Subject: Robot puppy on wheels

Hello,

We are a toy brand that sells through discount stores, and our products are built under contract. For next year's range we want a robot puppy on wheels for children of five and up. We plan 200,000 a year. It will retail at about US$50, so we need to buy it at US$15 or less, without the remote.

The puppy drives about under our existing 2.4 GHz remote or spoken commands, barks and plays songs. It also sits, bows, lies down and does push-ups. From standing it should reach any of these poses within 1.5 s, hold it, and get up again by itself. Its eyes should glow blue and vanish when they are off. A child should be able to turn the head at least 15 degrees each way by hand.

It is for hard indoor floors. There it should drive at 0.25 m/s or more and turn on the spot. One charge should give 0.4 hours (24 minutes) of play. Please use the USB charging lead that we already stock. It suits 7.4 V two-cell lithium packs, takes a three-pin plug of 2 mm pitch on the pack, and reads a thermistor on the third pin.

Our carton allows 320 mm of length, 190 mm of width and 320 mm of height, standing. The puppy may weigh 1 kg at most.

Children will push the legs round by hand while it is on or off, and that must not break the drive. Ears, tail and trim must stay on under a pull of 90 N. The battery may only be reached with a tool, and opening its compartment must not leave small loose parts. We sell in Europe and the United States, so EN 71-1, EN IEC 62115 and ASTM F963 apply.

How it is built, and by whom, is up to you.

Regards,
Product manager, electronic toys

# The design

## What the tricks ask of the legs

Sitting, bowing, lying down and push-ups all move the left and right legs alike. No trick needs a knee. A rigid leg with a wheel at its end is enough, swung from the body.

The hardest moment is getting up from lying. The front pair carries more, 4.8 of 8.4 N when standing, and I take the same share at the 1 kg limit with the legs level. The front legs are also the longer, 114 mm from pivot to wheel axis: 9.81 N × 4.8 / 8.4 × 0.114 m = 0.64 N m. A child pushing with 20 N at the foot makes 2.3 N m.

## Choosing the drives

| Question | Option | At the brief's limits | Result |
|---|---|---|---|
| Leg drives | One per leg | Four motors, gearboxes and sensors, for poses that never use them apart | Loses on the US$15 |
| | One per pair, on a cross shaft | Two of each | Chosen |
| Holding a pose | Spur gears only | Motor holds up to 0.64 / 546 = 1.2 mN m, less friction, two fifths of its rated torque, and drains the pack | Loses |
| | Worm as first stage | Lead angle 4.8°, meant to hold without current | Chosen |
| Driving and turning | Four driven wheels | Two more motors and gear trains | Loses on cost |
| | Front wheels driven, rear wheels free and slippery | Two motors; needs a hard floor, which the brief gives | Chosen |

## Getting up: 546:1 from a small motor

A size 130 motor gives 3 mN m at 9,000 rpm. A worm and three spur stages (1:28, 11:31, 13:33, 11:30) make 546:1. At an estimated 40% efficiency that is 0.003 × 546 × 0.4 = 0.66 N m, which I rate at 0.64, no more than is needed. Any margin must come from the short peak of about 0.85, where the clutch slips. The speed is 9,000 / 546 = 16.5 rpm, or 99°/s, so a 90° move takes 0.9 s. The efficiency depends on grease at the worm, the worm wheel and the pins.

At 0.64 N m the last pinion has a tooth force of 0.64 × 11/30 / 0.0044 m = 53 N. I estimate about 55 MPa with shocks in the second and third gears' pinions, and about 30 MPa in the acetal teeth. These two gears are therefore hardened sintered steel, and the worm wheel and output gear stay acetal. Pressing and sintering gives steel teeth without cutting them, which suits the price.

## When a child turns the legs

The worm blocks the train, so 2.3 N m at a leg would load the teeth to 3.6 times their rating. A clutch inside the output gear gives way first. A spring of 88 N, when lifted, presses a nylon ring onto ramps at a mean radius of 7.6 mm. With friction of 0.19 the ramps alone give 88 × 0.0076 × tan(35° + 10.8°) = 0.69 N m, and friction on the sliding dogs brings it to about 0.85. At a friction of 0.15 I expect 0.73, still above the drive's 0.64. At 0.25 it is 1.06, which takes the acetal teeth to about 50 MPa, under their yield of about 65. The clutch stays dry.

The position sensor sits on the leg side of the clutch, so the controller still knows the pose after a slip. A lug on each leg hub meets ribs in the upper torso at 95° each way; under the body the feet meet other parts first, the hind ones the shoulders beyond 70°.

The 6 mm hexagonal cross shaft carries torque. A 20 mm journal on each hub, running in the torso wall, supports the leg close to the wheel and spares the shaft much of the bending.

At a stop, or when the two legs of a pair are twisted against each other, the joints from leg to hub and from hub to shaft bear the full 2.3 N m:
- Leg to hub: two pegs above the shaft, 6.9 mm apart, would take 2.3 / 0.0069 = 333 N each. That is 39 MPa, and ABS shears at about 25. So four pegs of 3.3 mm stand round the hub. The most loaded takes 91 N, or 11 MPa in shear and about 35 in bending, where ABS bears about 65.
- Hub to shaft: the hexagon bears on 11 mm of the hub and presses on it with about 35 MPa at its corners. Acetal yields at about 65.
- Lug to rib, at a stop: 2.3 / 0.013 = 177 N on 2 × 2.4 mm is 37 MPa. ABS yields at about 45.

## Driving and turning on the spot

A speed of 0.25 m/s on 52 mm tyres needs 92 rpm. An N20 motor at 9,500 rpm through 85:1 gives 111 rpm, or 0.30 m/s. It fits inside the turning wheel dome, so no drive has to run down the leg.

To turn, the rear wheels must slide sideways. At 850 g I take 4.8 N on the front wheels and 3.6 N on the rear:
- front grip: 4.8 × 0.6 × 0.0545 m = 0.16 N m
- rear drag with smooth acetal tyres: 3.6 × 0.2 × 0.154 m = 0.11 N m
- rear drag with rubber tyres: 3.6 × 0.6 × 0.154 m = 0.33 N m, and it would not turn

So the front tyres are soft TPE, and the rear ones acetal.

## A body that closes round its axles

The torso parts on the plane of both leg axes. Half of each bearing lies in either shell, so a gearbox with both legs already on drops in from above. Four screws from below close the torso.

The head parts across the ears and neck and traps the neck tube. The tube turns in the collar against a foam ring, squeezed from 3 mm to about 2, and a lug stops it at 20° each way. A smoked visor hides the eyes until the LEDs behind it light. Ears and tail are each held by a screw and washer from inside; glue joins the ear's own layers.

## Pieces, materials and processes

At 200,000 a year moulds pay for themselves, and colour comes with the plastic wherever it can.

| Pieces | Material | Process | What it asks of the shape |
|---|---|---|---|
| Torso, head, legs, wheels, gear cases | ABS | Injection moulding | Main shell walls of about 2 to 2.5 mm, draft, bosses along the draw |
| Collar, ear rings | ABS | Moulded, sprayed blue | Separate pieces, so little masking |
| Visor | PC, smoked | Injection moulding | Edge that draws forward |
| Tail, front tyres | TPE | Injection moulding | Tyre stretched on by 2% |
| Hubs, small gears, rear tyres | Acetal | Injection moulding | Feed on free faces |
| Clutch ring | PA6 | Injection moulding | Ramps open to one side |
| Second and third leg gears | Sintered steel | Pressed, sintered, hardened | Straight teeth; 0.12 mm play on the pins |
| Cross shafts | 11SMnPb30 | Sawn hexagon bar, turned ends and grooves, zinc plated | Both ends alike |
| Clutch springs | Spring steel | Coiled | Closed ends |
| Pads | Foam | Die-cut | Flat |
| Boards | FR4 | Etched, soldered | Flat |

Motors, worms, sensors, pins, screws, speaker, microphone and battery are bought.

## Power and wires

A 7.4 V, 600 mAh pack holds 4.4 Wh, or 11 W for 0.4 hours. All four motors at their ratings take 12 W, and all else about 2 W. But the leg motors rest in every held pose, and the charge suffices if they run up to 60% of the time. The slide switch bears only 0.5 A, so it works two power transistors that break the battery line.

The wheel motors' leads pass through a 4.6 × 3.5 mm window in each shoulder hub, which lets their 4.25 × 3.2 mm plugs through, with slack for the swing. The head's leads go up the hollow neck to a clamp.

The stocked lead charges the pack by its own plug. Plug and socket lie loose in a pocket behind the battery and are lifted out to be parted. The door is opened at every charge, so its screw runs in a brass insert, and a washer keeps the screw on the door.

## Assembly and service

1. Build the gearboxes and the wheel drives.
2. Press the legs onto the cross shafts in a jig that sets the standing pose.
3. Fit switch, board and both leg units to the lower torso.
4. Join head, collar and tail to the upper torso, plug in, and close.
5. Lay in the battery, hook in the door and screw it shut.

A faulty gearbox is replaced together with its legs, since they are pressed on.

## Check against the brief

| Target | Verdict |
|---|---|
| 320 × 190 × 320 mm | Met: about 280 long, 168 over the wheel domes, about 290 to the ear tips |
| 1 kg | 850 g by estimate; the pieces' masses are still to be summed |
| Pose within 1.5 s | 0.9 s for 90° by calculation, if both leg pairs move at once; to be tested |
| Hold a pose, get up again | 0.64 N m against 0.64 at 1 kg, so no margin but the peak; to be tested, as is the worm's hold when greased. If it can't get up, the reduction must rise, for which the 0.9 s leaves room |
| 0.25 m/s | 0.30 m/s at the motor's rated load; to be tested |
| Turn on the spot | 0.16 against 0.11 N m, on assumed friction; to be tested |
| 0.4 hours | To be tested |
| Head 15° each way | Met: 20° |
| Eyes glow blue, vanish when off | The eye LEDs aren't in the model yet and must be blue; to be tested with the visor's tint |
| Spoken commands, barks, songs | Microphone, voice chip, amplifier and speaker provided; recognition and sound to be tested |
| Stocked remote and charging lead | Receiver, plug and thermistor provided; pairing and charging to be tested |
| Legs forced by hand | Clutch protects the gears; the legs' joints bear the full 2.3 N m by calculation, at the stops and with one leg held; to be tested |
| 90 N pull | To be tested, above all the glued ear layers and joint discs, and the tail's screw in its soft TPE |
| Battery behind a tool, nothing loose | Needs a screwdriver; the washer's hold on the screw and the glued foam pad are to be tested |
| Toy standards | To be tested |
| US$15 | Not costed; paired legs, two driven wheels and sintered gears serve it, but pieces and labour must be priced before release |

Weak spots I accept:
- Every charge needs a screwdriver.
- Carpet will stop it from turning.
- The clutch's slip torque follows its friction, from 0.73 to about 1.06 N m.

One I do not accept on calculation alone: the clutch does not help if a child twists the two legs of one pair against each other, and the joints from leg to hub and from hub to shaft must then bear the full 2.3 N m. They are sized for this, and must be tested with one leg held, before release.

Nor do I accept a dry worm, which would leave about 0.34 N m, too little to get up. Each gearbox gets 0.3 g of grease before it is closed; a life test must show that it lasts.

design.py (build123d, millimetres) builds the pieces and their assembly, and ends with product, the parts list, where each made piece names the folder of its shop programs. Its other words: bodies: what moves as one, the first standing still; joins: how the copies of a body hold; joints: a tree, each at 0 in the pose drawn; stops: copies that meet at the end of a range; couples: gears, screws, belts and cables; rolls: how it runs on the floor; springs: their two ends; cables: drawn only; order: each copy with the way it comes from, and how far; show: about six seconds of the product at work; along: threaded on before the wire is fixed; limbs: a latch, tab or flap that bends as part of its piece; yearly: how many are made in a year; spec: the ratings, loads, sizes and flows of such a product; drives: what moves each axis. Part 1 of 3:

FILE: design.py
"""Robot puppy on wheels. The nose points to -x, its left side is -y."""
import math
from bisect import bisect
from collections import namedtuple
from functools import cache
from itertools import accumulate

from build123d import *


CUT = Mode.SUBTRACT

# ---- Skeleton
SHOULDER = (4, 0, 135)
SPINE, SPINE_PITCH = 110, 5.5  # shoulders to hips, falling toward the tail
NECK, NECK_LEAN, NECK_TURN = (-2, 0, 170.5), 11, 20  # middle of the collar's top
TYRE_R, TYRE_W = 26, 4.5
TYRE_SEAT, TYRE_BORE = 22.6, 22.1  # the front tyres are soft and stretched on by 2 %
# The rear tyres are hard and smooth, and skid in a turn on a hard floor: 0.11 N m against the front wheels' 0.16
FRONT_AXLE_X, REAR_AXLE_X = -30, 124
TORSO = Pos(SHOULDER) * Rot(0, SPINE_PITCH, 0)
HEAD = Pos(NECK) * Rot(0, -NECK_LEAN, 0)
HIP = tuple((TORSO * Pos(SPINE, 0, 0)).position)
COLLAR = TORSO.inverse() * HEAD  # the neck's frame within the torso

# ---- Tapping screws: thread, pilot, clearance hole, well for the head, boss
Screw = namedtuple("Screw", "d pilot clear well boss")
SMALL, LARGE = Screw(2.2, 1.75, 2.4, 4.7, 4.6), Screw(2.6, 2.05, 2.9, 5.5, 5.4)
SPIGOT, SEAT = 1.5, 3.2  # a boss enters its mate so far, and the screw's head bears so far behind the seam
WASHER_D, WASHER_T, PIN_DRAFT, LEAD_IN = 12, 0.8, 0.6, 0.4
ROUND, RIB_ROOT = 0.75, 0.5  # radii in the corners between walls, and at the roots of ribs, posts and lugs
SHUT_DRAFT = 4  # the lean of windows in which a mould's halves meet
POWER_WIRE, MOTOR_WIRE, SIGNAL_WIRE = 1.2, 0.9, 0.7  # 24, 28 and 30 AWG
LEG_TAGS, WHEEL_TAGS, SUPPRESSOR, SUPPRESSOR_LEAD = 6, 7, (3, 1.3, 1.3), 0.4  # span of the motors' tags, and the ceramic capacitor across them

# ---- Torso. Hull rows: x, half width, bottom, top, widest line, fullness above and below
TORSO_ROWS = (
    (-41, 2, -2, 2, 0, 2.2, 2), (-41, 11, -10, 15, 0, 2.5, 2), (-35, 24.5, -22.5, 22.5, 0, 2.8, 2.2),
    (-21, 37.5, -35.5, 26.5, 0, 3.4, 2.2), (-4, 40.5, -42.5, 31, 0, 4.2, 2.5), (12, 40, -47, 34, 0, 3.4, 2.7),
    (27, 39, -48, 36, 0, 2.4, 2.6), (42, 39, -49, 29, 0, 2.4, 2.7), (60, 38.5, -47.5, 27, 0, 2.4, 3),
    (84, 39.5, -44.5, 31, 0, 2.8, 3.3), (108, 40, -41.5, 34.5, 0, 3.8, 3.9), (132, 40.5, -36.5, 31, 0, 3.6, 3.7),
    (149, 31, -24, 23, 0, 3.1, 3.2), (155, 13, -8, 8, 0, 2.6, 2.6), (155, 2, -2, 2, 0, 2.4, 2.4))
TORSO_WALL, PANEL_STEP = 2.5, 0.8
# The back and belly panels lie one step under the flanks, so that their edges draw from the mould
BACK_PANEL = [(3, 33), (19, 25, 20), (28, 18.5, 20), (41, 5, 12), (62, 3.5, 12), (77, 18, 20), (98, 27, 30), (122, 28, 30), (141, 22, 15), (150, 6.5, 5), (162, 6), (162, 50), (3, 50)]
BELLY_PANEL = [(-48, -11), (-34, -11.5, 5), (-22, -23, 25), (-3, -36, 30), (30, -39, 60), (100, -37.5, 60), (128, -34, 25), (143, -26, 10), (160, -25), (160, -60), (-48, -60)]
WITHERS = [(8, -24), (38, -24, 3), (48, -15, 3), (48, 15, 3), (38, 24, 3), (8, 24)]
CHEST_PLATE = [(-18, 24), (-19, 0), (-18, -9.5), (0, -20.5), (18, -9.5), (19, 0), (18, 24)]
CHEST_PROUD, CHEST_LIP = 1.3, (35.6, 2.4)  # the lip rises into the collar: width and height
FLANK, HUB_PAD = 40.3, 36.6  # outer and inner face of the leg bearings
JOURNAL_D, JOURNAL_PLAY = 20, 0.3
LEG_STOP, STOP_X, STOP_T = 95, 13, 2  # ribs stop a forced leg at this angle each way, inside the sensor's 150
TORSO_SCREWS = [(x, side * y) for x, y in ((-18, 23), (141, 24.5)) for side in (-1, 1)]
BADGE_D, BADGE_FRONT, BADGE_BACK, BADGE_EAR = 20.5, -44.5, -34, 14.5
TAIL_ROOT = Plane((144, 0, 31), x_dir=(0, 1, 0), z_dir=(math.cos(math.radians(49.5)), 0, math.sin(math.radians(49.5))))
TAIL_NECK, TAIL_WALL, TAIL_SWAY, TAIL_WASHER, TAIL_PILOT = 4.6, 1.8, 15, 8, 10.5
TAIL_ROWS = (  # along the tail: half thickness, rear edge, front edge
    (18, 3, -4, 4, 0, 2.6, 2.6), (26, 3.6, -6.5, 5, 0, 2.6, 2.4), (38, 3.8, -10, 5, -1, 2.8, 2.3), (49, 3.8, -8, 6.5, 0, 2.6, 2.3),
    (55, 3.2, -2, 7, 3, 2.2, 2.2), (57.5, 2, 2, 6.5, 4.5, 2, 2), (57.5, 0.4, 4, 5, 4.5, 2, 2))

# ---- Battery bay, switch and main board
BAY_X, BAY_L, BAY_W, BAY_ROOF, BAY_WALL = 52, 51, 32, -27, 1.6
DOOR_X, DOOR_L, DOOR_W, DOOR_T, DOOR_SEAT, DOOR_CUP = 55, 75, 38, 2, -42, 7.5
DOOR_END, LEDGE = DOOR_X + DOOR_L / 2, DOOR_SEAT + BAY_WALL
# The door hooks over the ledge at its rear end. One machine screw holds its front, and a retaining washer keeps that screw on the door.
# Its nut is a knurled brass insert, set hot from inside and flush with its boss, which stays put when the screw is out or pushes on it.
HOOKS, HOOK_W, HOOK_T, HOOK_L, DOOR_SWING = (-8, 8), 5, 1.6, 2.5, 12
DOOR_SCREW, DOOR_SCREW_AT, NUT_D, NUT_L, NUT_TOP = Screw(2.5, 2.5, 2.7, 5.3, 8), (21.6, 0), 3.5, 4, -33.2
NUT_FLOOR = NUT_TOP - NUT_L - 1  # room for the melt
RETAINER_D, RETAINER_T, RETAINER_SEAT = 5, 0.5, -39.2
BATTERY, BATTERY_PAD, PAD_T = (50, 30, 13), (40, 20, 3), 3
# Plug and socket lie loose in a pocket behind the battery, each on 30 mm of lead or more, and are lifted out to be parted
POCKET_X, POCKET_L, POCKET_ROOF = 83, 19.8, -31
SOCKET_X, SOCKET, PLUG_GRIP, SOCKET_PITCH = 83.8, (8.4, 13, 6), 9, 2
PLUG_NOSE = [(-3.3, -2), (3.3, -2), (3.3, 1), (2.3, 2), (-2.3, 2), (-3.3, 1)]
PIGTAIL_X, PIGTAIL_Z, PIGTAIL_CLAMP_Y = 88.3, -31.9, -22
SWITCH_X, SWITCH_SEAT, SWITCH_PITCH, SWITCH_THROW = 10, -39, 15, 3
SWITCH_WELL, SWITCH_FLOOR = (10, 11, 2.5), -41.7  # the knob stays within the belly's outline
BOARD, BOARD_X, BOARD_Z, BOARD_CORNER = (40, 60, 1.6), 55, -20, 1
BOARD_HOLES = [(x, y) for x in (-16, 16) for y in (-13, 13)]
PICO, PH, XH = 1.25, 2, 2.5  # pitches of the plugs: Molex PicoBlade for 1 A, JST PH for 2 A and XH for 3 A
PLUG_WINDOW = (4.6, 3.5, 0.4)  # passes a wheel motor's PicoBlade plug of 4.25 x 3.2
PLUGS = {  # first pin, number of pins and pitch
    "switch": (-16, -26, 2, PH), "front motor": (-8.9, -26, 2, PH), "left wheel": (-2, -26, 2, PICO), "front sensor": (4.9, -26, 3, PH), "battery": (14.3, -26, 2, XH),
    "badge": (-15, 26, 2, PH), "rear sensor": (-6.5, 26, 3, PH), "right wheel": (3.75, 26, 2, PICO), "rear motor": (9.9, 26, 2, PH), "head": (-9, 19.8, 6, PH)}

# ---- Head, in the neck's frame
FACE_ROWS = (
    (-72.5, 1.5, 43.5, 46.5, 45, 2, 2), (-72.5, 9.5, 35.5, 54.5, 45, 2, 2), (-67, 21, 25, 65.5, 43, 1.9, 2), (-56, 28, 15.5, 71, 42, 1.85, 2.2),
    (-46.5, 30.5, 11, 73.5, 42, 1.85, 2.3), (-38.5, 35, 9, 86.5, 45, 2.1, 2.3), (-24, 43, 7.8, 95, 46, 2.3, 2.3), (-10, 45.5, 7, 98, 46, 2.3, 2.3), (4, 46, 6.5, 98.5, 46, 2.3, 2.3))
SKULL_ROWS = (
    (-4, 46, 6.5, 98.5, 46, 2.3, 2.3), (10, 45.5, 7, 98, 46, 2.3, 2.3), (24, 43, 7.8, 95, 46, 2.3, 2.3), (38, 28, 20, 77, 48, 2.2, 2.2),
    (45, 11, 38, 59, 48, 2, 2), (45, 1.5, 46.5, 49.5, 48, 2, 2))
NOSE_ROWS = (
    (-76, 1, 58, 60, 59, 2, 2), (-76, 5, 55, 62.5, 59.5, 2.2, 1.8), (-74, 9.5, 51.5, 65, 60.5, 2.5, 1.6), (-69, 11.3, 50.5, 66, 61, 2.6, 1.6), (-58, 12, 50, 66.7, 61, 2.6, 1.6))
HEAD_WALL = 2.3
CROWN_LAND = 98.2  # the crown is flat by a tenth where the gates are cut off
VISOR_PROUD, VISOR_SUNK, VISOR_GAP = 0.5, 1.1, 0.12
VISOR_FRONT = [(-60, 49.5), (-36.5, 49.5, 4), (-23, 67.5, 22), (0, 74.5, 36), (23, 67.5, 22), (36.5, 49.5, 4), (60, 49.5), (60, 105), (-60, 105)]
VISOR_SIDE = [(-70, 40), (0, 40), (0, 75.5), (-17, 82, 2), (-24.5, 82.2, 2), (-36, 87.3), (-70, 95)]
VISOR_BROW, BROW_PROUD = [(-27, 92), (-23.5, 78.3), (-13, 72.5), (2, 71), (2, 92)], 0.7  # a raised tab on each temple
EYES, EYE_D, EYE_BOARD_X = [(side * 21, 75.5) for side in (-1, 1)], 13, -20
VISOR_POSTS = [(side * 7, 78) for side in (-1, 1)]
VISOR_GATE, GATE_ROOM = (-21, -42.8), 0.5  # x and y of the gate under the visor's edge; a nick in the seat takes its vestige
EYE_BOARD, EYE_BOARD_Z, EYE_PADS = (54, 14, 1.2), 74.5, [(-2, -4.5), (2, -4.5)]
NOSE_Z, NOSE_SEAT, NOSE_BACK = 58, -66, -64.2
NOSTRILS, MIC_X, MIC_D, MIC_L = [(side * 15.5, 58) for side in (-1, 1)], -55, 6, 3  # microphone
HEAD_SCREWS = [(side * 26.5, z) for z in (13, 84) for side in (-1, 1)]
GRILLE_Z, SLOT_W, SLOT_PITCH, SLOT_L = 47, 1.8, 4.3, 28
SPEAKER_D, SPEAKER_X, SPEAKER_RIM = 36, 33, 2.5
SPEAKER_SCREWS = [(side * 21, GRILLE_Z) for side in (-1, 1)]
CLAMP_POST, CLAMP_X, CLAMP_LOOP, CLAMP_T = (7, 23), 12, 2.4, 0.8  # holds the leads that come up the neck
PIGTAIL_POST, PIGTAIL_SEAT = (PIGTAIL_X - CLAMP_POST[0], PIGTAIL_CLAMP_Y), PIGTAIL_Z - CLAMP_T - CLAMP_LOOP / 2  # a like clamp takes the pull on the battery's leads
JAW_R, NECK_R, NECK_JOURNAL, NECK_FLANGE, NECK_BORE = 32.5, 26, 21.5, 24.5, 19.3  # all under the collar
COLLAR_R, COLLAR_H, COLLAR_SLEEVE, FLANGE_Z, DECK_T = 34.5, 10.5, -6.2, -8.5, 2
COLLAR_SCREWS = [(28.5, angle) for angle in (60, 180, 300)]
NECK_GROOVE, NECK_FLATS, NECK_LIP, NECK_CONE = 37.2, 34, (-0.1, 2.2), 5.5
NECK_LUG = (6, 28.5)  # width and reach

# ---- Ears, in the plane of the left one, z outward
EAR_AT, EAR_LEAN, EAR_TOE = (1, 50.4, 60), 10, 5
EAR = [(-12.5, -19.5, 12.3), (20, -4.5, 40), (48.5, 36, 24), (46.5, 57.5, 9.5), (19, 50.5, 30), (0.5, 35, 9), (9.8, 16.3, 5), (-12.5, 9.4, 12.2)]
EAR_BAR = [(-2, 4.5), (4, -3.5), (26.5, 17.5, 1.5), (23, 22, 1.5)]
EAR_T, EAR_BOSS_D, EAR_BOSS_TOP, EAR_WALL = 5.6, 14.6, 5.6, 1.4
EAR_PEGS, EAR_HEX = [(16, 36), (36, 41)], 9
EAR_SEAT, EAR_SEAT_WALL = -8.2, 2.2  # the flat on the head under the ring
RING_D, RING_BORE, RING_TOP = 38, 19, -4

# ---- Legs, in the plane of the left ones: x rearward, y up from the pivot, z out from the dog's middle
# Rows: depth under the pivot, front edge, rear edge, inner face, outer face, fullness outside and inside
Leg = namedtuple("Leg", "pivot wheel track kink splay rows plates notches disc ring screws hood toe forks")
ELBOW_PLATES = [
    (1.5, [(-20, -40), (-6, -42.5), (1, -44), (1, -49), (-6, -48.5), (-20, -46.5)]), (1.5, [(10, -42), (30, -41), (30, -49), (10, -49)]),
    (1.5, [(5.5, -36), (8.5, -36), (8.5, -43), (5.5, -43)]), (1.5, [(8, -60), (13.5, -60), (3.5, -86, 2), (-1.5, -83, 2)]),
    (0.7, [(-45, -58.5), (-9.5, -58.5, 3), (-5, -53.5), (8, -57), (30, -56), (30, -120), (-45, -120)])]
FORE = Leg(
    pivot=SHOULDER, wheel=(FRONT_AXLE_X - SHOULDER[0], TYRE_R - SHOULDER[2]), track=54.5, kink=40, splay=0.05,
    rows=((-20.5, -2, 2, 48.5, 54, 2.2, 4), (-20.3, -8, 9, 42.4, 56.5, 2.2, 5), (-13.5, -18, 19, 42.4, 62.5, 2.1, 6), (2, -21.5, 26, 42.4, 66, 2.1, 6),
          (21, -20, 27, 42.4, 66, 2.2, 5), (39, -10, 24.5, 42.6, 65.5, 2.6, 3.5), (57, -8.5, 21.5, 43.2, 65.5, 3, 3), (73, -9, 15.5, 43.8, 65.2, 3, 3),
          (86, -15.5, 7.5, 44, 65, 3, 3), (98, -28, -1.5, 44.2, 64.8, 3, 3), (109, -31, -9, 44.5, 64.5, 3, 3)),
    plates={1: [(1.5, [(-30, -4.5), (-14, -5), (-13, 2), (-4, 3.5, 8), (6, 8, 8), (10, 16, 6), (7, 30), (-30, 30)]),
                (1.5, [(-9.5, -9.5), (0, -11.5, 8), (9, -19.5, 10), (15, -28.5), (35, -28), (35, 15), (14, 15), (11, 5, 8), (0, 0.5, 8), (-9, -1.5)]),
                (0.7, [(-30, -8.5), (-7, -8.8), (32, 0), (32, 29), (-30, 29)]), *ELBOW_PLATES],
            -1: [(1.5, [(-30, -4.5), (-14, -5), (14, 15), (7, 30), (-30, 30)]), (0.7, [(-31, -30), (-9, -33), (-1, -36), (35, -34), (35, 29), (-31, 29)]), *ELBOW_PLATES]},
    notches=[(-1, 16.6, -20.5, 5.5, 57), (1, 20.6, 9, 2.5, 54.5), (1, 23.2, 3, 2.5, 54.5)],  # edge, x, y, height, z
    disc=(5.5, -51.5), ring=(23, 68, 41.5), screws=[(11, 8), (10, -26), (-8.5, -82.5)], hood=(-23, 148), toe=140, forks=[(0, -22), (2.5, -68)])
HIND = Leg(
    pivot=HIP, wheel=(REAR_AXLE_X - HIP[0], TYRE_R - HIP[2]), track=60, kink=58, splay=0.165,
    rows=((-24.5, -2.5, 2.5, 43, 49.5, 2.3, 3), (-24.3, -12, 12.5, 41.9, 53, 2.3, 5), (-17, -21.5, 25.5, 41.8, 63.5, 2.4, 6), (-1.5, -25, 29.5, 41.8, 69, 2.5, 6),
          (16.5, -23.5, 28.5, 41.8, 70.5, 2.6, 5), (32.5, -14, 32.5, 41.9, 71, 2.8, 3.2), (42.5, 5, 50.5, 44.5, 71, 3.2, 3), (51.5, 23.5, 54.5, 47, 71, 3.3, 3.2),
          (64.5, 27.5, 48.5, 47.5, 71.5, 3.2, 3.2), (78.5, 18.5, 42.5, 48, 71.5, 3.2, 3.2), (91, 9.5, 38, 48.5, 71.5, 3.2, 3.2), (97, 10, 34, 49, 71, 3.2, 3.2)),
    plates={1: [(1, [(3, 32), (5, 20, 10), (4.5, 3.5), (12, 4.5, 5), (17, -3, 5), (11, -10.5, 4), (5.5, -10), (5, -23.5), (-4, -29, 15), (-14, -31, 15), (-40, -31), (-40, 32)]),
                (0.55, [(2, -19.8), (16, -38), (11, -45, 6), (12, -56), (-38, -56), (-38, -19.8)]),
                (1.7, [(-42, 20), (-14.5, 19.5), (-12, 17), (-18, 6, 12), (-19, -9.5), (-42, -10.5)]), (1, [(33, -58), (38, -59), (30, -79, 2), (25, -77, 2)]), (1, [(31, -31), (60, -31), (60, -40), (36, -40)])],
            -1: [(1, [(3, 32), (4, -23.5), (16, -38), (11, -45, 6), (12, -56), (-40, -56), (-40, 32)]), (1, [(31, -31), (60, -31), (60, -40), (36, -40)]),
                 (1.7, [(-42, 20), (-14.5, 19.5), (-13.5, 18), (-20, 6, 12), (-20.5, -9.5), (-42, -10.5)])]},
    notches=[(1, 19.3, 15.5, 3, 52), (1, 25.2, 6, 4, 53), (-1, 19.3, -20, 3.5, 55.5)],
    disc=(40.5, -51), ring=(19.6, 72.3, 46.2), screws=[(11, 9), (8, -28), (35, -68.5)], hood=(-6, 188), toe=176, forks=[])
LEG_WALL = 2
DISC_D, DISC_T, DISC_PEG = 16, 2, 4  # peg
BALL_R, HOOD_R, HOOD_SIDE, HOOD_TILT, TOE_R, TOE_SEAT, TOE_PANEL = 24.2, 30, 17, 9, 31, 3.5, 38
WHEEL_EDGE, WHEEL_ROOM, RIM_BORE = 3.2, 26.8, 21
FOOT_SCREWS, FOOT_SEAT, FOOT_POST = [(18, angle) for angle in (170, 80, -10, -100)], 12.5, 9
HUB_SCREWS, HUB_PEGS = ([(6.9, angle) for angle in angles] for angles in ((0, 180), (60, 120, 220, 320)))  # the pegs bear the 2.3 N m of a forced leg
HUB_PLAY = 0.7  # of the flange under its pad, so that it also runs clear of the chest's curved wall
HUB_END, HUB_BACK, HUB_FLANGE, HUB_FACE, HUB_TIP = 22, 32.5, HUB_PAD - HUB_PLAY, 40.7, 43.7
HUB_SLEEVE, HUB_RIM, HUB_HOLE, HUB_SPIGOT, HUB_SEAT, HUB_WIRES = 11.4, 23, 3.3, 7.8, 18, (0, -6.65)
STOP_LUG = (6, 14.6, 2.4)  # width, reach and thickness
FORK, FORK_GAP = (1.4, 3), 2 * MOTOR_WIRE + 0.1  # two such prongs hold a motor's leads

# ---- Wheel drive, 85:1. z runs outward from the tyre's middle plane
Gear = namedtuple("Gear", "teeth module shift")
FOOT_PINION, FOOT_WHEEL, FOOT_OUTPUT = Gear(11, 0.4, 0.3), Gear(31, 0.4, -0.3), Gear(42, 0.4, -0.3)
FOOT_FIRST, FOOT_FACE, FOOT_GAP, FOOT_SPINDLE = -3.7, 1.8, 0.6, 1  # gears that pass over each other keep this gap, twice their float
FOOT_LAYER = FOOT_FACE + FOOT_GAP
GEAR_GATE = 3.4  # how far from its axis a moulded gear is fed, on its plain face
FOOT_SPAN = (0, -FOOT_FACE, -FOOT_FACE - FOOT_LAYER)  # wheel from, to, and the pinion's end
FOOT_MOTOR_ANGLE, FOOT_MOTOR = 195, (10, 12, 15)  # size N20 can
MOTOR_SCREW, MOTOR_HOLES = Screw(1.6, 1.6, 1.8, None, None), 4.5  # its face has two holes M1.6, 9 apart; the one away from the gears is used
PLATE_R, PLATE_Z, PLATE_T = 20.3, -2, 1.5
FOOT_PIN, FOOT_PIN_Z, FOOT_PIN_SEAT, AXLE, AXLE_Z = (1.5, 16), -17, -13.4, (3, 16), -20.5
PIN_PRESS, PIN_PLAY = 0.02, 0.06  # of steel pins in their seats, and of what turns on them
# A foot plate or gear cover is located on the most loaded pin by a round hole, and on a second by a slot that points to it. The third pin, the dowel and the spigots have room.
PIN_FIT, PIN_ROOM, PIN_SLOT = 0.02, 0.2, 0.4  # play of the round hole and across the slot; of those that have room; along the slot
FOOT_DOWEL, DOWEL_D, DOWEL_MOUTH, DOWEL_TIP = (13.5, -55), 3, -6.5, -10.5  # with the wheel's journal it leads the plate onto the pins
WHEEL_JOURNAL, WHEEL_HEX, WHEEL_BOSS, WHEEL_SEAT = 6, 4.8, 9, 18
FOOT_WIRES, FOOT_FORKS, FORK_TOP = (12.5, 0), [(12.5, -42), (12.5, -80)], 1.5

# ---- Leg gearbox, 546:1. x runs along the motor, z along the cross shaft
# The worm, the worm wheel with its pinion, and the three pins get 0.3 g of PAO grease with PTFE, NLGI 2, before the cover goes on. The output gear and its clutch stay dry.
WORM_D, WORM_L, WORM_X = 6, 10, 13.5
WORM_WHEEL, PINION_1, WHEEL_2, PINION_2, WHEEL_3, PINION_3, OUTPUT = Gear(28, 0.5, 0), Gear(11, 0.5, 0.35), Gear(31, 0.5, -0.35), Gear(13, 0.6, 0.3), Gear(33, 0.6, -0.3), Gear(11, 0.8, 0.3), Gear(30, 0.8, -0.3)
BOX_TILT, MOTOR_Y, MOTOR_FACE, GEAR_1_X, GEAR_3_ANGLE = 12, -22, 11.2, 19, 30
# The second and third gear are sintered steel, hardened and soaked in oil: at the rated torque with shocks their pinions bear about 55 MPa. The acetal teeth in the train bear about 30.
HARD_PLAY = 0.12  # of these two on their pins, since quenching moves the bore
GEAR_SPANS = [(-1.5, 1.5, 7.4), (2.3, 7.3, 11.7), (11.7, 7.7, -0.9)]  # wheel from, to, and the pinion's end
BOX = [(-14, -29.7, 0.3), (14, -29.7, 2), (24.3, -26.3, 2), (24.3, -19, 2), (32.3, -9, 8), (31.8, 6, 8), (21, 22.3, 10), (-14, 11, 12.5)]
BOX_ROOM, BOX_WALL, BOX_PIN, BOX_PIN_Z, BOX_POST = 12, 1.5, (2.5, 22), -6, 4.6
BOX_SCREWS, BOX_EAR, BOX_SPIGOT = [(-18, -6), (-3.5, 18.9), (28.6, -21.4)], 3, (4, 1.2)
LUGS, LUG_Y, LUG_T = {1: (17, 20), -1: (-6.5, 17.5)}, -24, 2.5  # x and reach on the cover and on the case
SHAFT_AF, SHAFT_L, SHAFT_TIP, BUSH_D, BUSH_FLANGE, BUSH_Z = 6, 80, 5.2, 9.4, 10.8, 9.8
SHAFT_PRESS, HEX_LAND = 0.09, 8  # all hubs are pressed on the hexagon, in a jig that holds the legs and the sensor at the standing pose
SHAFT_BORE = SHAFT_AF / math.cos(math.pi / 6) + 0.15  # for what turns on the shaft's corners
CLIP_Z, CLIP_D, CLIP_T, CLIP_MOUTH, GROOVE_D, GROOVE_W = 14.2, 11, 0.7, 4.1, 5, 0.75  # E-clip DIN 6799 size 5
# Overload clutch, inside the output gear: a nylon ring between acetal teeth and dogs, which needs no grease. The spring gives 80 N seated and 88 N lifted.
# With flanks at 55 deg to the axis it slips at 0.85 N m at a friction of 0.19 (0.73 at 0.15, 1.06 at 0.25), and would lock only above 0.5.
OUTPUT_SPAN, OUTPUT_HUB, OUTPUT_SLEEVE = (-0.7, 7.3), 10.2, (9.5, 0.5)  # the sleeve carries the ring: its diameter and end
CLUTCH_Z, CLUTCH_D, CLUTCH_T, CLUTCH_PLAY = 4.6, 18.4, 2.4, 0.02
CLUTCH_FLAT = 8.6  # a flat on the ring's rim, between two dogs, keeps the gate's vestige off the gear
CLUTCH_TEETH, CLUTCH_TOOTH, CLUTCH_FLANK, CLUTCH_R = 12, 0.8, 55, (6, 7.6)  # inner and mean radius
DOG_BORE, DOG_D, DOG_ANGLE, DOG_LEAD = 13.6, 18.2, 60.55, 0.8  # the dogs are so long that they mesh before the spring is squeezed
SPRING_D, SPRING_WIRE, SPRING_COILS, SPRING_FREE = 12.9, 1.5, 3.5, 20
SPRING_FITTED, CLUTCH_LIFT, SPRING_GUIDE = BUSH_Z + CLUTCH_Z - CLUTCH_T, CLUTCH_TOOTH + 0.2, SPRING_D - 2 * SPRING_WIRE - 0.2
DOG_L = SPRING_FITTED - CLUTCH_LIFT
SENSOR_Z, SENSOR_T, SENSOR_EAR, SENSOR_ROTOR = 15.3, 4, (-10.5, 0), 9.2


# ---------------------------------------------------------------- Drawing aids
def tan(angle):
    return math.tan(math.radians(angle))


def polar(r, angle):
    return r * math.cos(math.radians(angle)), r * math.sin(math.radians(angle))


def outline(points, inset=0.0, z=0.0):
    """A closed wire through corners (x, y) or (x, y, radius), moved inward by inset."""
    corners = [Vector(p[0], p[1], z) for p in points]
    count = len(corners)
    hand = math.copysign(1, sum(corners[k - 1].cross(corners[k]).Z for k in range(count)))
    runs = []
    for k, corner in enumerate(corners):
        a, b = (corner - corners[k - 1]).normalized(), (corners[(k + 1) % count] - corner).normalized()
        turn = math.atan2(a.cross(b).Z, a.dot(b))
        inward = Vector(-(a + b).Y, (a + b).X).normalized() * hand
        corner += inward * (inset / math.cos(turn / 2))
        r = max(points[k][2] - inset * hand * math.copysign(1, turn), 0.2) if len(points[k]) > 2 else 0
        leg, bulge = r * abs(math.tan(turn / 2)), r * (1 / math.cos(turn / 2) - 1)
        runs.append((corner - a * leg, corner + (b - a).normalized() * bulge, corner + b * leg) if r else (corner,))
    edges = []
    for k, run in enumerate(runs):
        edges += [Edge.make_three_point_arc(*run)] if len(run) > 1 else []
        edges.append(Edge.make_line(run[-1], runs[(k + 1) % count][0]))
    return Wire(edges)


def oblong(length, width, radius=0.0, x=0.0, y=0.0):
    return [(x + a * length / 2, y + b * width / 2, *([radius] if radius else [])) for a, b in ((-1, -1), (1, -1), (1, 1), (-1, 1))]


def hexagon(across, corner=30):
    return [polar(across / math.sqrt(3), corner + 60 * k) for k in range(6)]


def prism(points, z0, z1, draft=1.0, inset=0.0):
    """The outline raised from z0 to z1, narrowing on its way by the draft."""
    if not draft:
        return Solid.extrude(Face(outline(points, inset, z0)), (0, 0, z1 - z0))
    return Solid.make_loft([outline(points, inset, z0), outline(points, inset + abs(z1 - z0) * tan(draft), z1)], ruled=True)


def eased(solid, z, radius=ROUND):
    """The solid with its edges at the height z rounded."""
    return solid.fillet(radius, solid.edges().filter_by_position(Axis.Z, z - 0.01, z + 0.01))


def rooted(base, solid, radius=ROUND):
    """A base and a solid that stands on it, with a fillet round the root."""
    both = base + solid
    return both.fillet(radius, new_edges(base, solid, combined=both))


def room_round(room, solid, radius=ROUND):
    """A shell's room, less a solid that stands on its wall with a fillet round the root."""
    rest = room - solid
    return rest.fillet(radius, new_edges(room, solid, combined=rest))


def post(at, d, z0, z1, flare=0.0):
    """A round of diameter d at z0, which widens toward z1 by the flare."""
    plane = Plane((*at, z0), x_dir=(0.8, 0.6, 0), z_dir=(0, 0, z1 - z0))
    length = abs(z1 - z0)
    return Solid.make_cone(d / 2, d / 2 + length * tan(flare), length, plane) if flare else Solid.make_cylinder(d / 2, length, plane)


def cored(at, d, mouth, floor):
    """A hole with the least draft, of diameter d half way down."""
    return post(at, d + abs(floor - mouth) * tan(PIN_DRAFT), mouth, floor, -PIN_DRAFT)


def lead_in(at, d, mouth, inward, size=LEAD_IN):
    """The chamfer of a hole that runs from its mouth up (1) or down (-1)."""
    return post(at, d - 0.2, mouth + inward * (size + 0.1), mouth - inward * 0.05, 45)


def shaft_seat(mouth, land, end, press=SHAFT_PRESS):
    """A hexagonal hole for the cross shaft: a lead-in at the mouth, the least draft up to the land, and straight from there on."""
    bore, run = SHAFT_AF - press, abs(land - mouth)
    wide, inward = bore + 2 * run * tan(PIN_DRAFT), math.copysign(1, end - mouth)
    return [prism(hexagon(bore, 0), mouth, end, 0), prism(hexagon(wide - 0.2, 0), mouth + inward * (LEAD_IN + 0.1), mouth - inward * 0.05, -45),
            *([prism(hexagon(bore, 0), land, mouth, -PIN_DRAFT)] if run else [])]


def pin_seat(at, pin, mouth, seat, floor):
    """Guides a pin from the mouth, and grips it from the seat to the floor."""
    loose, tight, inward = (pin + PIN_PLAY) / 2, (pin - PIN_PRESS) / 2, math.copysign(1, floor - mouth)
    return Pos(*at) * turned([(0, mouth), (loose + abs(seat - mouth) * tan(PIN_DRAFT), mouth), (loose, seat), (tight, seat + inward * LEAD_IN), (tight, floor), (0, floor)], 10)


def slotted(bore, at, toward):
    """Draws a bore of corners (r, z) out into a slot that points to the given place."""
    section = Face(outline([*((r, z) for r, z in bore), *((-r, z) for r, z in bore[::-1])]))
    ends = [Pos(way * PIN_SLOT / 2, 0) * Solid.revolve(Plane.YZ * Face(outline([(0, bore[0][1]), *bore, (0, bore[-1][1])])), 180, Axis((0, 0, 0), (0, 0, -way))) for way in (-1, 1)]
    slot = Solid.extrude(Plane.YZ.offset(-PIN_SLOT / 2) * section, (PIN_SLOT, 0, 0)).fuse(*ends)
    return Pos(*at) * Rot(0, 0, math.degrees(math.atan2(toward[1] - at[1], toward[0] - at[0]))) * slot


def pin_ends(bore, datum, slot, free):
    """The three holes that take the ends of a train's pins. Bore: gives their corners (r, z) for a place and a play."""
    hole = lambda at, play: Pos(*at) * turned([(0, (corners := bore(at, play))[0][1]), *corners, (0, corners[-1][1])], 10)
    return [hole(datum, PIN_FIT), slotted(bore(slot, PIN_FIT), slot, datum), hole(free, PIN_ROOM)]


def half_sleeve(at, pin, z0, z1, toward):
    """Spaces a gear on its pin, and is open toward the teeth that pass by."""
    back = Pos(*at) * Rot(0, 0, math.degrees(math.atan2(toward[1] - at[1], toward[0] - at[0]))) * prism(oblong(4, 8, 0, -2), z0, z1, -PIN_DRAFT)
    return post(at, pin + 2, z0, z1, PIN_DRAFT) & back


def fork(top, foot):
    """Two prongs that hold a pair of leads which run along y."""
    return [prism(oblong(*FORK, 0, side * (FORK_GAP + FORK[0]) / 2), foot, top, PIN_DRAFT) for side in (-1, 1)]


def turned(profile, start=0.0):
    """Corners (r, z) or (r, z, radius), revolved about z."""
    return Rot(0, 0, start) * Solid.revolve(Plane.XZ * Face(outline(profile)), 360, Axis.Z)


def above(z):
    return Solid.make_box(600, 600, 200, Plane((-300, -300, z)))


def below(z):
    return above(z - 200)


def along(solid):
    """Lays a shape that is drawn across the dog (y, z) so that its height runs along x."""
    return Plane.YZ * solid


def across(solid):
    """Lays a shape that is drawn from the side (x, z) so that its height runs to the left."""
    return Plane.XZ * solid


def spline_row(rows, u):
    """The row at u (0 to 1) on the cubic B-spline whose control rows these are."""
    last = len(rows) - 3
    knots, t = [0, 0, 0, *range(last + 1), last, last, last], u * last
    k = min(int(t), last - 1)
    d = list(rows[k:k + 4])
    for level in (1, 2, 3):
        for j in range(3, level - 1, -1):
            f = (t - knots[k + j]) / (knots[k + j + 4 - level] - knots[k + j])
            d[j] = [a + (b - a) * f for a, b in zip(d[j - 1], d[j])]
    return d[3]


def stations(rows, grow, count):
    """Evenly spaced rows (x, y0, y1, z0, z1, ...) of the skin that lies grow outside the given one."""
    fine = [spline_row(rows, k / 700) for k in range(701)]
    if grow:
        xs, size = [r[0] for r in fine], abs(grow)
        moved = []
        for r in fine:
            x = r[0] + grow * (2 * (r[0] - xs[0]) / (xs[-1] - xs[0]) - 1)
            near = [(n, math.sqrt(max(size ** 2 - (n[0] - x) ** 2, 0))) for n in fine[max(bisect(xs, x - size - 1e-9) - 1, 0):bisect(xs, x + size + 1e-9)]]
            edges = [way * (max if grow > 0 else min)(way * n[i] + math.copysign(rise, grow) for n, rise in near) for i, way in ((1, -1), (2, 1), (3, -1), (4, 1))]
            moved.append([x, *edges, *r[5:]])
        fine = [r for r in moved if r[2] - r[1] > 0.7 and r[4] - r[3] > 0.7]
    run = [0, *accumulate(math.hypot(b[0] - a[0], max(abs(v - u) for u, v in zip(a[1:5], b[1:5]))) for a, b in zip(fine, fine[1:]))]
    spots = [(min(bisect(run, s := run[-1] * k / (count - 1)), len(fine) - 1) - 1, s) for k in range(count)]
    return [[a + (b - a) * (s - run[i]) / (run[i + 1] - run[i]) for a, b in zip(fine[i], fine[i + 1])] for i, s in spots]


def arch(x, y0, y1, base, top, fullness, draft):
    """Half a section across x: from y1 over the top to y0. Fullness 2 is an ellipse, 6 nearly square."""
    y, half, high = (y0 + y1) / 2, (y1 - y0) / 2, top - base
    lean = min(tan(draft) * abs(high), 0.6 * half)
    turns = [k * math.pi / 200 for k in range(201)]
    rise = [math.sin(t) ** (2 / fullness) if 0 < k < 200 else 0 for k, t in enumerate(turns)]
    fine = [(y + (half - lean * r) * math.copysign(abs(math.cos(t)) ** (2 / fullness), math.cos(t)), base + high * r) for t, r in zip(turns, rise)]
    run = [0, *accumulate(math.dist(a, b) for a, b in zip(fine, fine[1:]))]
    spots = [(min(bisect(run, s := run[-1] * k / 14), 200) - 1, s) for k in range(15)]
    points = [Vector(x, *(a + (b - a) * (s - run[i]) / (run[i + 1] - run[i]) for a, b in zip(fine[i], fine[i + 1]))) for i, s in spots]
    ways = [Vector(0, -lean, way * high).normalized() * (run[-1] / 14) for way in (1, -1)]
    return Edge.make_spline(points, ways, parameters=list(range(15)), scale=False)


def half_section(x, y0, y1, base, top, fullness):
    return Wire([arch(x, y0, y1, base, top, fullness, 1.2), Edge.make_line((x, y0, base), (x, y1, base))])


@cache
def hull(rows, grow=0.0, side=0, count=26):
    """A smooth solid along x, alike to left and right. Side 1 or -1 gives the upper or lower half, a little past the seam."""
    sections = []
    for x, y0, y1, z0, z1, mid, upper, lower in stations([(x, -w, w, *rest) for x, w, *rest in rows], grow, count):
        if side:
            sections.append(half_section(x, y0, y1, mid - side * (0.5 + abs(grow) / 2), *((z1, upper) if side > 0 else (z0, lower))))
        else:
            mid = min(max(mid, z0 + 0.3 * (z1 - z0)), z1 - 0.3 * (z1 - z0))
            sections.append(Wire([arch(x, y0, y1, mid, z1, upper, 0), arch(x, y0, y1, mid, z0, lower, 0)]))
    return Solid.make_loft(sections)


def torso_skin(grow, side):
    return hull(TORSO_ROWS, grow, side, 40)


def leg_seam(leg, y):
    """How far out the seam of a leg lies at the height y: the thigh splays, the shank is plumb."""
    return leg.track - leg.splay * max(leg.kink + y, 0)


def inboard(leg):
    """All that lies inward of a leg's seam."""
    top, foot = 60, -160
    side = [(top, leg_seam(leg, top)), (-leg.kink, leg.track), (foot, leg.track), (foot, 0), (top, 0)]
    return along(prism(side, -110, 110, 0))


def leg_skin(leg, grow, side):
    sections = []
    for depth, x0, x1, z0, z1, outer, inner in stations(leg.rows, grow, 30):
        base = leg_seam(leg, -depth) - side * (0.5 + abs(grow) / 2)
        sections.append(half_section(depth, x0, x1, base, *((z1, outer) if side > 0 else (z0, inner))))
    return Rot(0, 0, -90) * Solid.make_loft(sections)


def pitch_radius(gear):
    return gear.teeth * gear.module / 2


def spur(gear, z0, z1):
    """Involute teeth of 20 degrees, one of them on the x axis, thinned by a tenth of the module for backlash."""
    teeth, module, shift = gear
    pitch = pitch_radius(gear)
    base, tip, root = pitch * math.cos(math.radians(20)), pitch + module * (1 + shift), pitch - module * (1.25 - shift)

    def half_angle(r):
        pressure = math.acos(min(base / r, 1))
        return math.degrees((math.pi / 2 + 2 * shift * tan(20) - 0.1) / teeth + tan(20) - math.radians(20) - math.tan(pressure) + pressure)

    low = base if base - root > 0.15 * module else root
    edges = []
    for k in range(teeth):
        flank = lambda r, way, turn=0: (*polar(r, (k + turn) * 360 / teeth + way * half_angle(r)), z0)
        edges += [Edge.make_line(flank(root, -1), flank(low, -1))] if low > root else []
        edges.append(Edge.make_three_point_arc(flank(low, -1), flank((low + tip) / 2, -1), flank(tip, -1)))
        edges.append(Edge.make_line(flank(tip, -1), flank(tip, 1)))
        edges.append(Edge.make_three_point_arc(flank(tip, 1), flank((low + tip) / 2, 1), flank(low, 1)))
        edges += [Edge.make_line(flank(low, 1), flank(root, 1))] if low > root else []
        edges.append(Edge.make_line(flank(root, 1), flank(root, -1, 1)))
    return Solid.extrude(Face(Wire(edges)), (0, 0, z1 - z0))


def meshed(at, gear, mate_at, mate, mate_turn):
    """The turn of a gear that puts its teeth between those of its mate."""
    way = math.degrees(math.atan2(mate_at[1] - at[1], mate_at[0] - at[0]))
    return way + (180 - (mate_turn - way - 180) * mate.teeth) % 360 / gear.teeth


def apex(a, from_a, b, from_b):
    """The point to the right of the line from a to b, at those distances."""
    span = math.dist(a, b)
    bend = math.acos((from_a ** 2 + span ** 2 - from_b ** 2) / (2 * from_a * span))
    x, y = polar(from_a, math.degrees(math.atan2(b[1] - a[1], b[0] - a[0]) - bend))
    return a[0] + x, a[1] + y


def mirrored(part):
    return part.mirror(Plane.YZ)


GEAR_1_AT = (GEAR_1_X, MOTOR_Y + WORM_D / 2 + pitch_radius(WORM_WHEEL))
GEAR_3_AT = polar(pitch_radius(OUTPUT) + pitch_radius(PINION_3), GEAR_3_ANGLE)
GEAR_2_AT = apex(GEAR_1_AT, pitch_radius(PINION_1) + pitch_radius(WHEEL_2), GEAR_3_AT, pitch_radius(PINION_2) + pitch_radius(WHEEL_3))
GEARS_AT = [GEAR_1_AT, GEAR_2_AT, GEAR_3_AT]
BOX_WEBS = [(GEAR_2_AT, GEAR_3_AT), (GEAR_2_AT, (32.6, 0)), (GEAR_3_AT, (19.5, 20))]  # they tie the loaded posts to each other and to the wall
FOOT_CIRCLE = pitch_radius(FOOT_OUTPUT) + pitch_radius(FOOT_PINION)
FOOT_STEP = 2 * math.degrees(math.asin((pitch_radius(FOOT_WHEEL) + pitch_radius(FOOT_PINION)) / 2 / FOOT_CIRCLE))
FOOT_MOTOR_AT, *FOOT_PINS = [polar(FOOT_CIRCLE, FOOT_MOTOR_ANGLE - k * FOOT_STEP) for k in range(4)]
MOTOR_SCREW_AT = tuple((Pos(*FOOT_MOTOR_AT) * Rot(0, 0, FOOT_MOTOR_ANGLE) * Pos(0, MOTOR_HOLES)).position)[:2]
FOOT_GEAR_Z = [FOOT_FIRST - k * FOOT_LAYER for k in range(4)]
BOX_POSTS = [(x + way * u, -way * side * reach) for x, way in ((0, 1), (SPINE, -1)) for side, (u, reach) in LUGS.items()]
LEFT_EAR = Plane((EAR_AT[0], -EAR_AT[1], EAR_AT[2]), x_dir=(1, tan(EAR_TOE), 0), z_dir=(tan(EAR_TOE), -1, tan(EAR_LEAN))).location
RIGHT_EAR = Plane(EAR_AT, x_dir=(-1, tan(EAR_TOE), 0), z_dir=(tan(EAR_TOE), 1, tan(EAR_LEAN))).location
RING_FOOT = Pos(0, 0, EAR_SEAT + 0.1) * Rot(0, -EAR_TOE, 0)
LEFT_SEAT, RIGHT_SEAT = (Plane((ear * Pos(0, 0, EAR_SEAT)).position, x_dir=(-y, 0, 0), z_dir=(0, y, tan(EAR_LEAN))).location for ear, y in ((LEFT_EAR, -1), (RIGHT_EAR, 1)))


# ---------------------------------------------------------------- Torso
def torso_room(side, bosses):
    """The hollow of a torso shell, less the leg bearings' pads, the badge's ribs and the given bosses."""
    pads = [prism(oblong(26, 12, 0, x, y * (HUB_PAD + 6)), -side * 3, side * 50, -0.7) for x in (0, SPINE) for y in (-1, 1)]
    ribs = [prism(oblong(16, 1.3, 0, BADGE_BACK - 6, y * (BADGE_EAR - 2)), -side * 3, side * 35, -0.6) for y in (-1, 1)]
    return torso_skin(-TORSO_WALL, side).cut(*pads, *ribs, *bosses)


def leg_bearings():
    return [across(post((x, 0), JOURNAL_D + 6, y * FLANK, y * (HUB_PAD + 1.5), 20)) for x in (0, SPINE) for y in (-1, 1)]


def seam_openings():
    """Leg bearings, the badge's window and the slots for its ears: half of each lies in either shell."""
    return [*(across(post((x, 0), JOURNAL_D + JOURNAL_PLAY, y * (HUB_PAD - 2), y * 45)) for x in (0, SPINE) for y in (-1, 1)),
            along(post((0, 0), BADGE_D + 0.3, -50, BADGE_BACK + 1)),
            *(along(prism(oblong(4, 5.2, 0, y * (BADGE_EAR - 1.7)), BADGE_BACK - 1.65, BADGE_BACK + 0.15, 0)) for y in (-1, 1))]


def chest_plate(side):
    return torso_skin(CHEST_PROUD, side) & along(prism(CHEST_PLATE, -50, -25, 0))

def chest_lip(play):
    """Where the chest plate rises into the collar, in the neck's frame."""
    width, height = CHEST_LIP
    return prism(oblong(20, width + 2 * play, 0, 2 - COLLAR_R), -COLLAR_H - 1, height + play - COLLAR_H, 0) - post((0, 0), 2 * (COLLAR_R - 2.2 - 3 * play), -20, 0)


def tail_boss(inset):
    top = TAIL_ROOT.offset(-inset) * Wire.make_circle(6.3 - inset)
    foot = TAIL_ROOT.offset(-16) * (Pos(0, -5) * Rot(0, 0, 90) * Wire.make_ellipse(16 - inset, 11.5 - inset))
    return Solid.make_loft([top, foot], ruled=True)


def tail_neck(d):
    return post(tuple(TAIL_ROOT.offset(-TAIL_WALL / 2).origin)[:2], d, TAIL_ROOT.origin.Z - 6, TAIL_ROOT.origin.Z + 6)


def leg_stops():
    """Ribs before and behind each leg bearing, whose feet meet the flank of the hub's lug"""
    ribs = []
    for x in (0, SPINE):
        for end in (-1, 1):
            flank = Pos(x, 0, 0) * Rot(0, -SPINE_PITCH - end * (LEG_STOP - 90), 0) * above(STOP_LUG[0] / 2)
            ribs += [prism(oblong(STOP_T, 12, 0, x + end * STOP_X, y * (HUB_BACK + 5.8)), -3, 40, -PIN_DRAFT) & flank for y in (-1, 1)]
    return ribs


def deck_holes():
    """Cones about the neck's axis, wide enough to draw along the torso's."""
    return [COLLAR * post((0, 0), 28, -COLLAR_H - DECK_T - 0.5, -COLLAR_H + 1, 19),
            *(COLLAR * post(polar(*at), SMALL.clear - 0.1, -COLLAR_H - DECK_T - 0.1, -COLLAR_H + 1, 19) for at in COLLAR_SCREWS)]


def make_upper_torso():
    bosses = [post(at, LARGE.boss, -4, 40, 0.6) for at in TORSO_SCREWS]
    with BuildPart() as shell:
        add(torso_skin(0, 1))
        add(across(prism(BACK_PANEL, -50, 50, 0)) - torso_skin(-PANEL_STEP, 1), mode=CUT)
        add([torso_skin(0.3, 1) & prism(WITHERS, 15, 45, 1), chest_plate(1), tail_boss(0), *leg_bearings()])
        add([COLLAR * (above(-COLLAR_H) - chest_lip(0)), below(0)], mode=CUT)
        add(torso_room(1, [*bosses, *leg_stops(), COLLAR * above(-COLLAR_H - DECK_T)]), mode=CUT)
        add(tail_boss(TAIL_WALL).cut(*bosses), mode=CUT)
        add([post(at, LARGE.boss - 0.8, 1, -SPIGOT) for at in TORSO_SCREWS])
        add([*seam_openings(), *deck_holes(), tail_neck(TAIL_NECK + 0.1) & TAIL_ROOT * above(-TAIL_WALL - 0.3)], mode=CUT)
        add([cored(at, LARGE.pilot, -2, 12) for at in TORSO_SCREWS], mode=CUT)
    return shell.part


def belly_openings():
    """For the switch's knob, the door's hooks and the battery's leads with their plug"""
    top = POCKET_ROOF + BAY_WALL + 1
    return [prism(oblong(3.8, 3.8 + SWITCH_THROW, 0.5, SWITCH_X), SWITCH_FLOOR - 0.1, SWITCH_FLOOR + 1.5, -SHUT_DRAFT),
            *(prism(oblong(HOOK_L + 1.2, HOOK_W + 0.6, 0, DOOR_END + HOOK_L / 2, y), LEDGE, top, -SHUT_DRAFT) for y in HOOKS),
            prism(oblong(8, 4.6, 0, PIGTAIL_X - 2, -BAY_W / 2 - 0.3), PIGTAIL_Z - 5, top, -SHUT_DRAFT)]


def make_lower_torso():
    door, well = oblong(DOOR_L, DOOR_W, 4, DOOR_X), oblong(*SWITCH_WELL, SWITCH_X)
    bay, pocket = oblong(BAY_L, BAY_W, 1.5, BAY_X), oblong(POCKET_L, BAY_W - 0.6, 2.5, POCKET_X)
    roof = BAY_ROOF + BAY_WALL
    board_posts = [(BOARD_X + x, y) for x, y in BOARD_HOLES]
    switch_posts = [(SWITCH_X, side * SWITCH_PITCH / 2) for side in (-1, 1)]
    bosses = [*(post(at, LARGE.well + 2.6, 4, -50, 0.7) for at in TORSO_SCREWS),
              rooted(prism(door, LEDGE, -52, -1, -BAY_WALL - 0.2), eased(prism(bay, DOOR_SEAT, roof, 1, -BAY_WALL), roof, 1.5)), prism(pocket, DOOR_SEAT, POCKET_ROOF + BAY_WALL, 1, -BAY_WALL),
              post(DOOR_SCREW_AT, DOOR_SCREW.boss, NUT_TOP, -45, 1), post(DOOR_SCREW_AT, DOOR_CUP + 2.8, DOOR_SEAT + DOOR_T + 1.4, -45, 1),
              prism(well, SWITCH_FLOOR + 1.4, -50, -2, -1.4), post(PIGTAIL_POST, SMALL.boss - 0.4, PIGTAIL_SEAT, -45, 1),
              *(post(at, SMALL.boss, BOARD_Z, roof - 0.5, 1) for at in board_posts),
              *(post(at, SMALL.boss, LUG_Y, -50, 0.6) for at in BOX_POSTS), Pos(*BOX_POSTS[2]) * prism(oblong(2, 3.5, 0, -0.9, -2.6), POCKET_ROOF + 1, -50, -PIN_DRAFT),
              *(post(at, SMALL.boss - 0.6, SWITCH_SEAT, -50, 1) for at in switch_posts)]
    with BuildPart() as shell:
        add(torso_skin(0, -1))
        add(across(prism(BELLY_PANEL, -50, 50, 0)) - torso_skin(-PANEL_STEP, -1), mode=CUT)
        add([chest_plate(-1), prism(door, DOOR_SEAT + 4, DOOR_SEAT - DOOR_T + 0.3, 1, -BAY_WALL), *leg_bearings()])
        add([above(0), torso_room(-1, bosses)], mode=CUT)
        add([*seam_openings(), prism(door, DOOR_SEAT, -55, -1, -0.2), prism(well, SWITCH_FLOOR, -50, -2),
             eased(prism(bay, DOOR_SEAT - 1, BAY_ROOF, 1), BAY_ROOF), eased(prism(pocket, DOOR_SEAT - 5, POCKET_ROOF, 1, -0.1), POCKET_ROOF),
             post(DOOR_SCREW_AT, DOOR_CUP + 0.3, DOOR_SEAT + DOOR_T, DOOR_SEAT - 1, 1), post(DOOR_SCREW_AT, RETAINER_D + 0.3, RETAINER_SEAT, DOOR_SEAT, 1)], mode=CUT)
        add([post(at, LARGE.well, -SEAT, -50, 0.7) for at in TORSO_SCREWS] + [post(at, LARGE.boss - 0.6, 1, -SPIGOT) for at in TORSO_SCREWS], mode=CUT)
        add([*(post(at, LARGE.clear, 1, -5) for at in TORSO_SCREWS), post(DOOR_SCREW_AT, DOOR_SCREW.clear, DOOR_SEAT, NUT_FLOOR + 1),
             post(DOOR_SCREW_AT, NUT_D, NUT_TOP + 1, NUT_FLOOR), lead_in(DOOR_SCREW_AT, NUT_D, NUT_TOP, -1), cored(PIGTAIL_POST, SMALL.pilot, PIGTAIL_SEAT + 1, PIGTAIL_SEAT - 5.6),
             *(cored(at, SMALL.pilot, BOARD_Z + 1, BOARD_Z - 5.8) for at in board_posts), *(cored(at, SMALL.pilot, LUG_Y + 0.5, LUG_Y - 9) for at in BOX_POSTS),
             *(cored(at, SMALL.pilot, SWITCH_SEAT + 1, SWITCH_SEAT - 5) for at in switch_posts),
             *belly_openings()], mode=CUT)
    return shell.part


def make_battery_door():
    with BuildPart() as door:
        with BuildSketch():
            RectangleRounded(DOOR_L, DOOR_W, 4)
        extrude(amount=-DOOR_T, taper=2)
        with BuildSketch(Plane.XY.offset(-DOOR_T)):
            with GridLocations(3, 0, 5, 1):
                SlotOverall(16, 1.4, rotation=90)
        extrude(amount=0.4, mode=CUT)  # finger grip
        screw, end, under = (DOOR_SCREW_AT[0] - DOOR_X, 0), DOOR_L / 2, BAY_WALL + 0.1
        hook = [(end - 1.8, 0), (end, 0), (end, under), (end + HOOK_L, under), (end + HOOK_L, under + HOOK_T - 0.5), (end + HOOK_L - 0.5, under + HOOK_T), (end - 1.7, under + HOOK_T)]
        add([across(prism(hook, y - HOOK_W / 2, y + HOOK_W / 2, 0)) for y in HOOKS])
        add(post(screw, DOOR_CUP, 0, DOOR_T, -1))  # a cup, which sinks the screw's head
        add([post(screw, DOOR_SCREW.well, 0, -DOOR_T - 1, 1), post(screw, DOOR_SCREW.clear, -1, DOOR_T + 1)], mode=CUT)
    return door.part


def make_battery_pad():
    with BuildPart() as pad:
        with BuildSketch():
            RectangleRounded(*BATTERY_PAD)
        extrude(amount=PAD_T)
    return pad.part


def make_badge():
    depth, r = BADGE_BACK - BADGE_FRONT, BADGE_D / 2
    with BuildPart() as badge:
        add(turned([(0, depth), (5, depth, 16), (r - 0.2, depth - 1.9, 1), (r, 0), (r - 1.4, 0), (r - 1.6, depth - 3, 0.5), (4.5, depth - 1.4), (0, depth - 1.4)]))
        add([prism(oblong(BADGE_EAR - r + 1, 5, 0, side * (BADGE_EAR + r - 1) / 2), 0, 1.5, 0) for side in (-1, 1)])
        add(post((0, 0), 5.2, 0, depth - 1, 1))  # socket of the LED
        add(post((0, 0), 3.1, -1, depth - 1.5), mode=CUT)
    return badge.part


def tail_pilot():
    """For the screw and washer that hold the tail from inside."""
    return post((0, 0), LARGE.pilot - 0.15, TAIL_PILOT, -20, PIN_DRAFT)


def make_tail():
    with BuildPart() as tail:
        add(Plane((0, 0, 0), x_dir=(0, 0, 1), z_dir=(0, 1, 0)) * hull(TAIL_ROWS, 0, 0, 18))
        add(turned([(0, 0), (4.4, 0), (4.4, 8.5, 0.6), (3.4, 9), (3.4, 21), (0, 21)], 45))
        sleeve = [(-7.3, 15, 1), (-1, 15.5, 1), (1, 18, 1), (6, 16.5, 1), (6.5, 28.5, 1), (1.5, 28, 1), (-1.5, 22.5, 1), (-8, 22.5, 1)]
        add(along(prism(sleeve, -6, 6, 0)) & Plane((0, 0, 0), x_dir=(0, 0, 1), z_dir=(0, 1, 0)) * hull(tuple((x, 4.9, -7.1, 5.9, 0, 3, 3) for x in (12, 18, 24, 30)), 0, 0, 4))
        add((TAIL_ROOT.location.inverse() * tail_neck(TAIL_NECK)) & (above(0.1 - TAIL_WALL) & below(0.5)))
        add(tail_pilot(), mode=CUT)
    return tail.part


def make_collar():
    within = turned([(25.4, 0.5 - COLLAR_H), (33.3, 0.5 - COLLAR_H), (32.8, -5.2), (29.3, -1.2), (25.2, -1.2)])
    stops = [Rot(0, 0, side * NECK_TURN) * prism(oblong(12, 1.2, 0, 29, side * (NECK_LUG[0] / 2 + 0.66)), -COLLAR_H, 0, -PIN_DRAFT) for side in (-1, 1)]
    struts = [Rot(0, 0, side * (NECK_TURN + 23.8)) * prism(oblong(1.2, 15.6, 0, 26.9), -COLLAR_H, 0, -PIN_DRAFT) for side in (-1, 1)]  # from the stops to the bosses
    with BuildPart() as collar:
        add(turned([(NECK_JOURNAL + 0.2, 0), (29.5, 0, 3), (COLLAR_R - 0.5, -5, 8), (COLLAR_R, -COLLAR_H), (COLLAR_R - 1.8, -COLLAR_H), (COLLAR_R - 2.3, -5.7, 6),
                    (28.8, -1.8, 1), (NECK_JOURNAL + 1.9, -1.8, ROUND), (NECK_JOURNAL + 1.8, COLLAR_SLEEVE), (NECK_JOURNAL + 0.3, COLLAR_SLEEVE)], 120))
        add([post(polar(*at), SMALL.boss, -COLLAR_H, -1.6, 0.6) for at in COLLAR_SCREWS])
        add([rib & within for rib in stops + struts])  # stops of the neck
        add([chest_lip(0.15), *(cored(polar(*at), SMALL.pilot, -COLLAR_H - 1, -2.5) for at in COLLAR_SCREWS)], mode=CUT)
    return collar.part


def make_neck_pad():  # friction ring
    with BuildPart() as pad:
        with BuildSketch():
            Circle(NECK_FLANGE)
            Circle(NECK_BORE, mode=CUT)
        extrude(amount=PAD_T)
    return pad.part


# ---------------------------------------------------------------- Head
def cone(r, start=NECK_FLATS / 2):
    return (r - start) * tan(NECK_CONE)


def neck_bore():
    return turned([(0, -22), (NECK_BORE + 0.6, -22), (NECK_BORE, -2), (NECK_FLATS / 2 - 1.8, -1.8), (NECK_FLATS / 2 - 2, 8), (0, 8)])


def make_neck_tube():
    """Its shoulders are flat cones, so that they draw from a mould that parts through the axis."""
    low, high, rim = NECK_LIP[0] - 0.1, NECK_LIP[1] + 0.1, NECK_JOURNAL - 0.2
    flange, under = COLLAR_SLEEVE - 0.05, FLANGE_Z - 0.2
    with BuildPart() as tube:
        add(turned([(0, under), (NECK_BORE - 1, under), (NECK_FLANGE, under + cone(NECK_FLANGE, NECK_BORE - 1)), (NECK_FLANGE, flange - cone(NECK_FLANGE, NECK_JOURNAL)), (NECK_JOURNAL, flange),
                    (NECK_JOURNAL, low - cone(NECK_JOURNAL)), (0, low - cone(0))]))
        add([Rot(0, 0, 90) * can(NECK_FLATS, NECK_GROOVE, -1, high + 1), turned([(0, high + cone(0)), (rim, high + cone(rim)), (rim, high + 2), (0, high + 2 + cone(rim, 0))]),
             across(prism(oblong(6, 1.3, 0, NECK_LUG[1] - 3, FLANGE_Z + 1.1), -NECK_LUG[0] / 2, NECK_LUG[0] / 2, 0))])
        add(neck_bore(), mode=CUT)
    return tube.part


def both_sides(solid):
    return [solid, solid.mirror(Plane.XZ)]


def ear_flats(side, depth):
    """What lies beyond the flats under the ear rings, which fall away from the seam on the face (-1) or the rear shell (1)."""
    return both_sides(LEFT_SEAT * Pos(0, 0, -depth) * Rot(0, side * 0.7, 0) * post((0, 0), 60, 0, 15))


def neck():
    return turned([(0, 34), (JAW_R - 1.5, 22), (JAW_R + 0.2, 6, 1.2), (NECK_R, 5.3), (NECK_R, NECK_LIP[0] + cone(NECK_R)), (0, NECK_LIP[0] + cone(0))])


def neck_room():
    return turned([(0, 32), (JAW_R - 3.6, 20.5), (JAW_R - 2, 8, 1), (NECK_R - 2, 7.4), (NECK_R - 2, NECK_LIP[1] + cone(NECK_R - 2), 1), (0, NECK_LIP[1] + cone(0))])
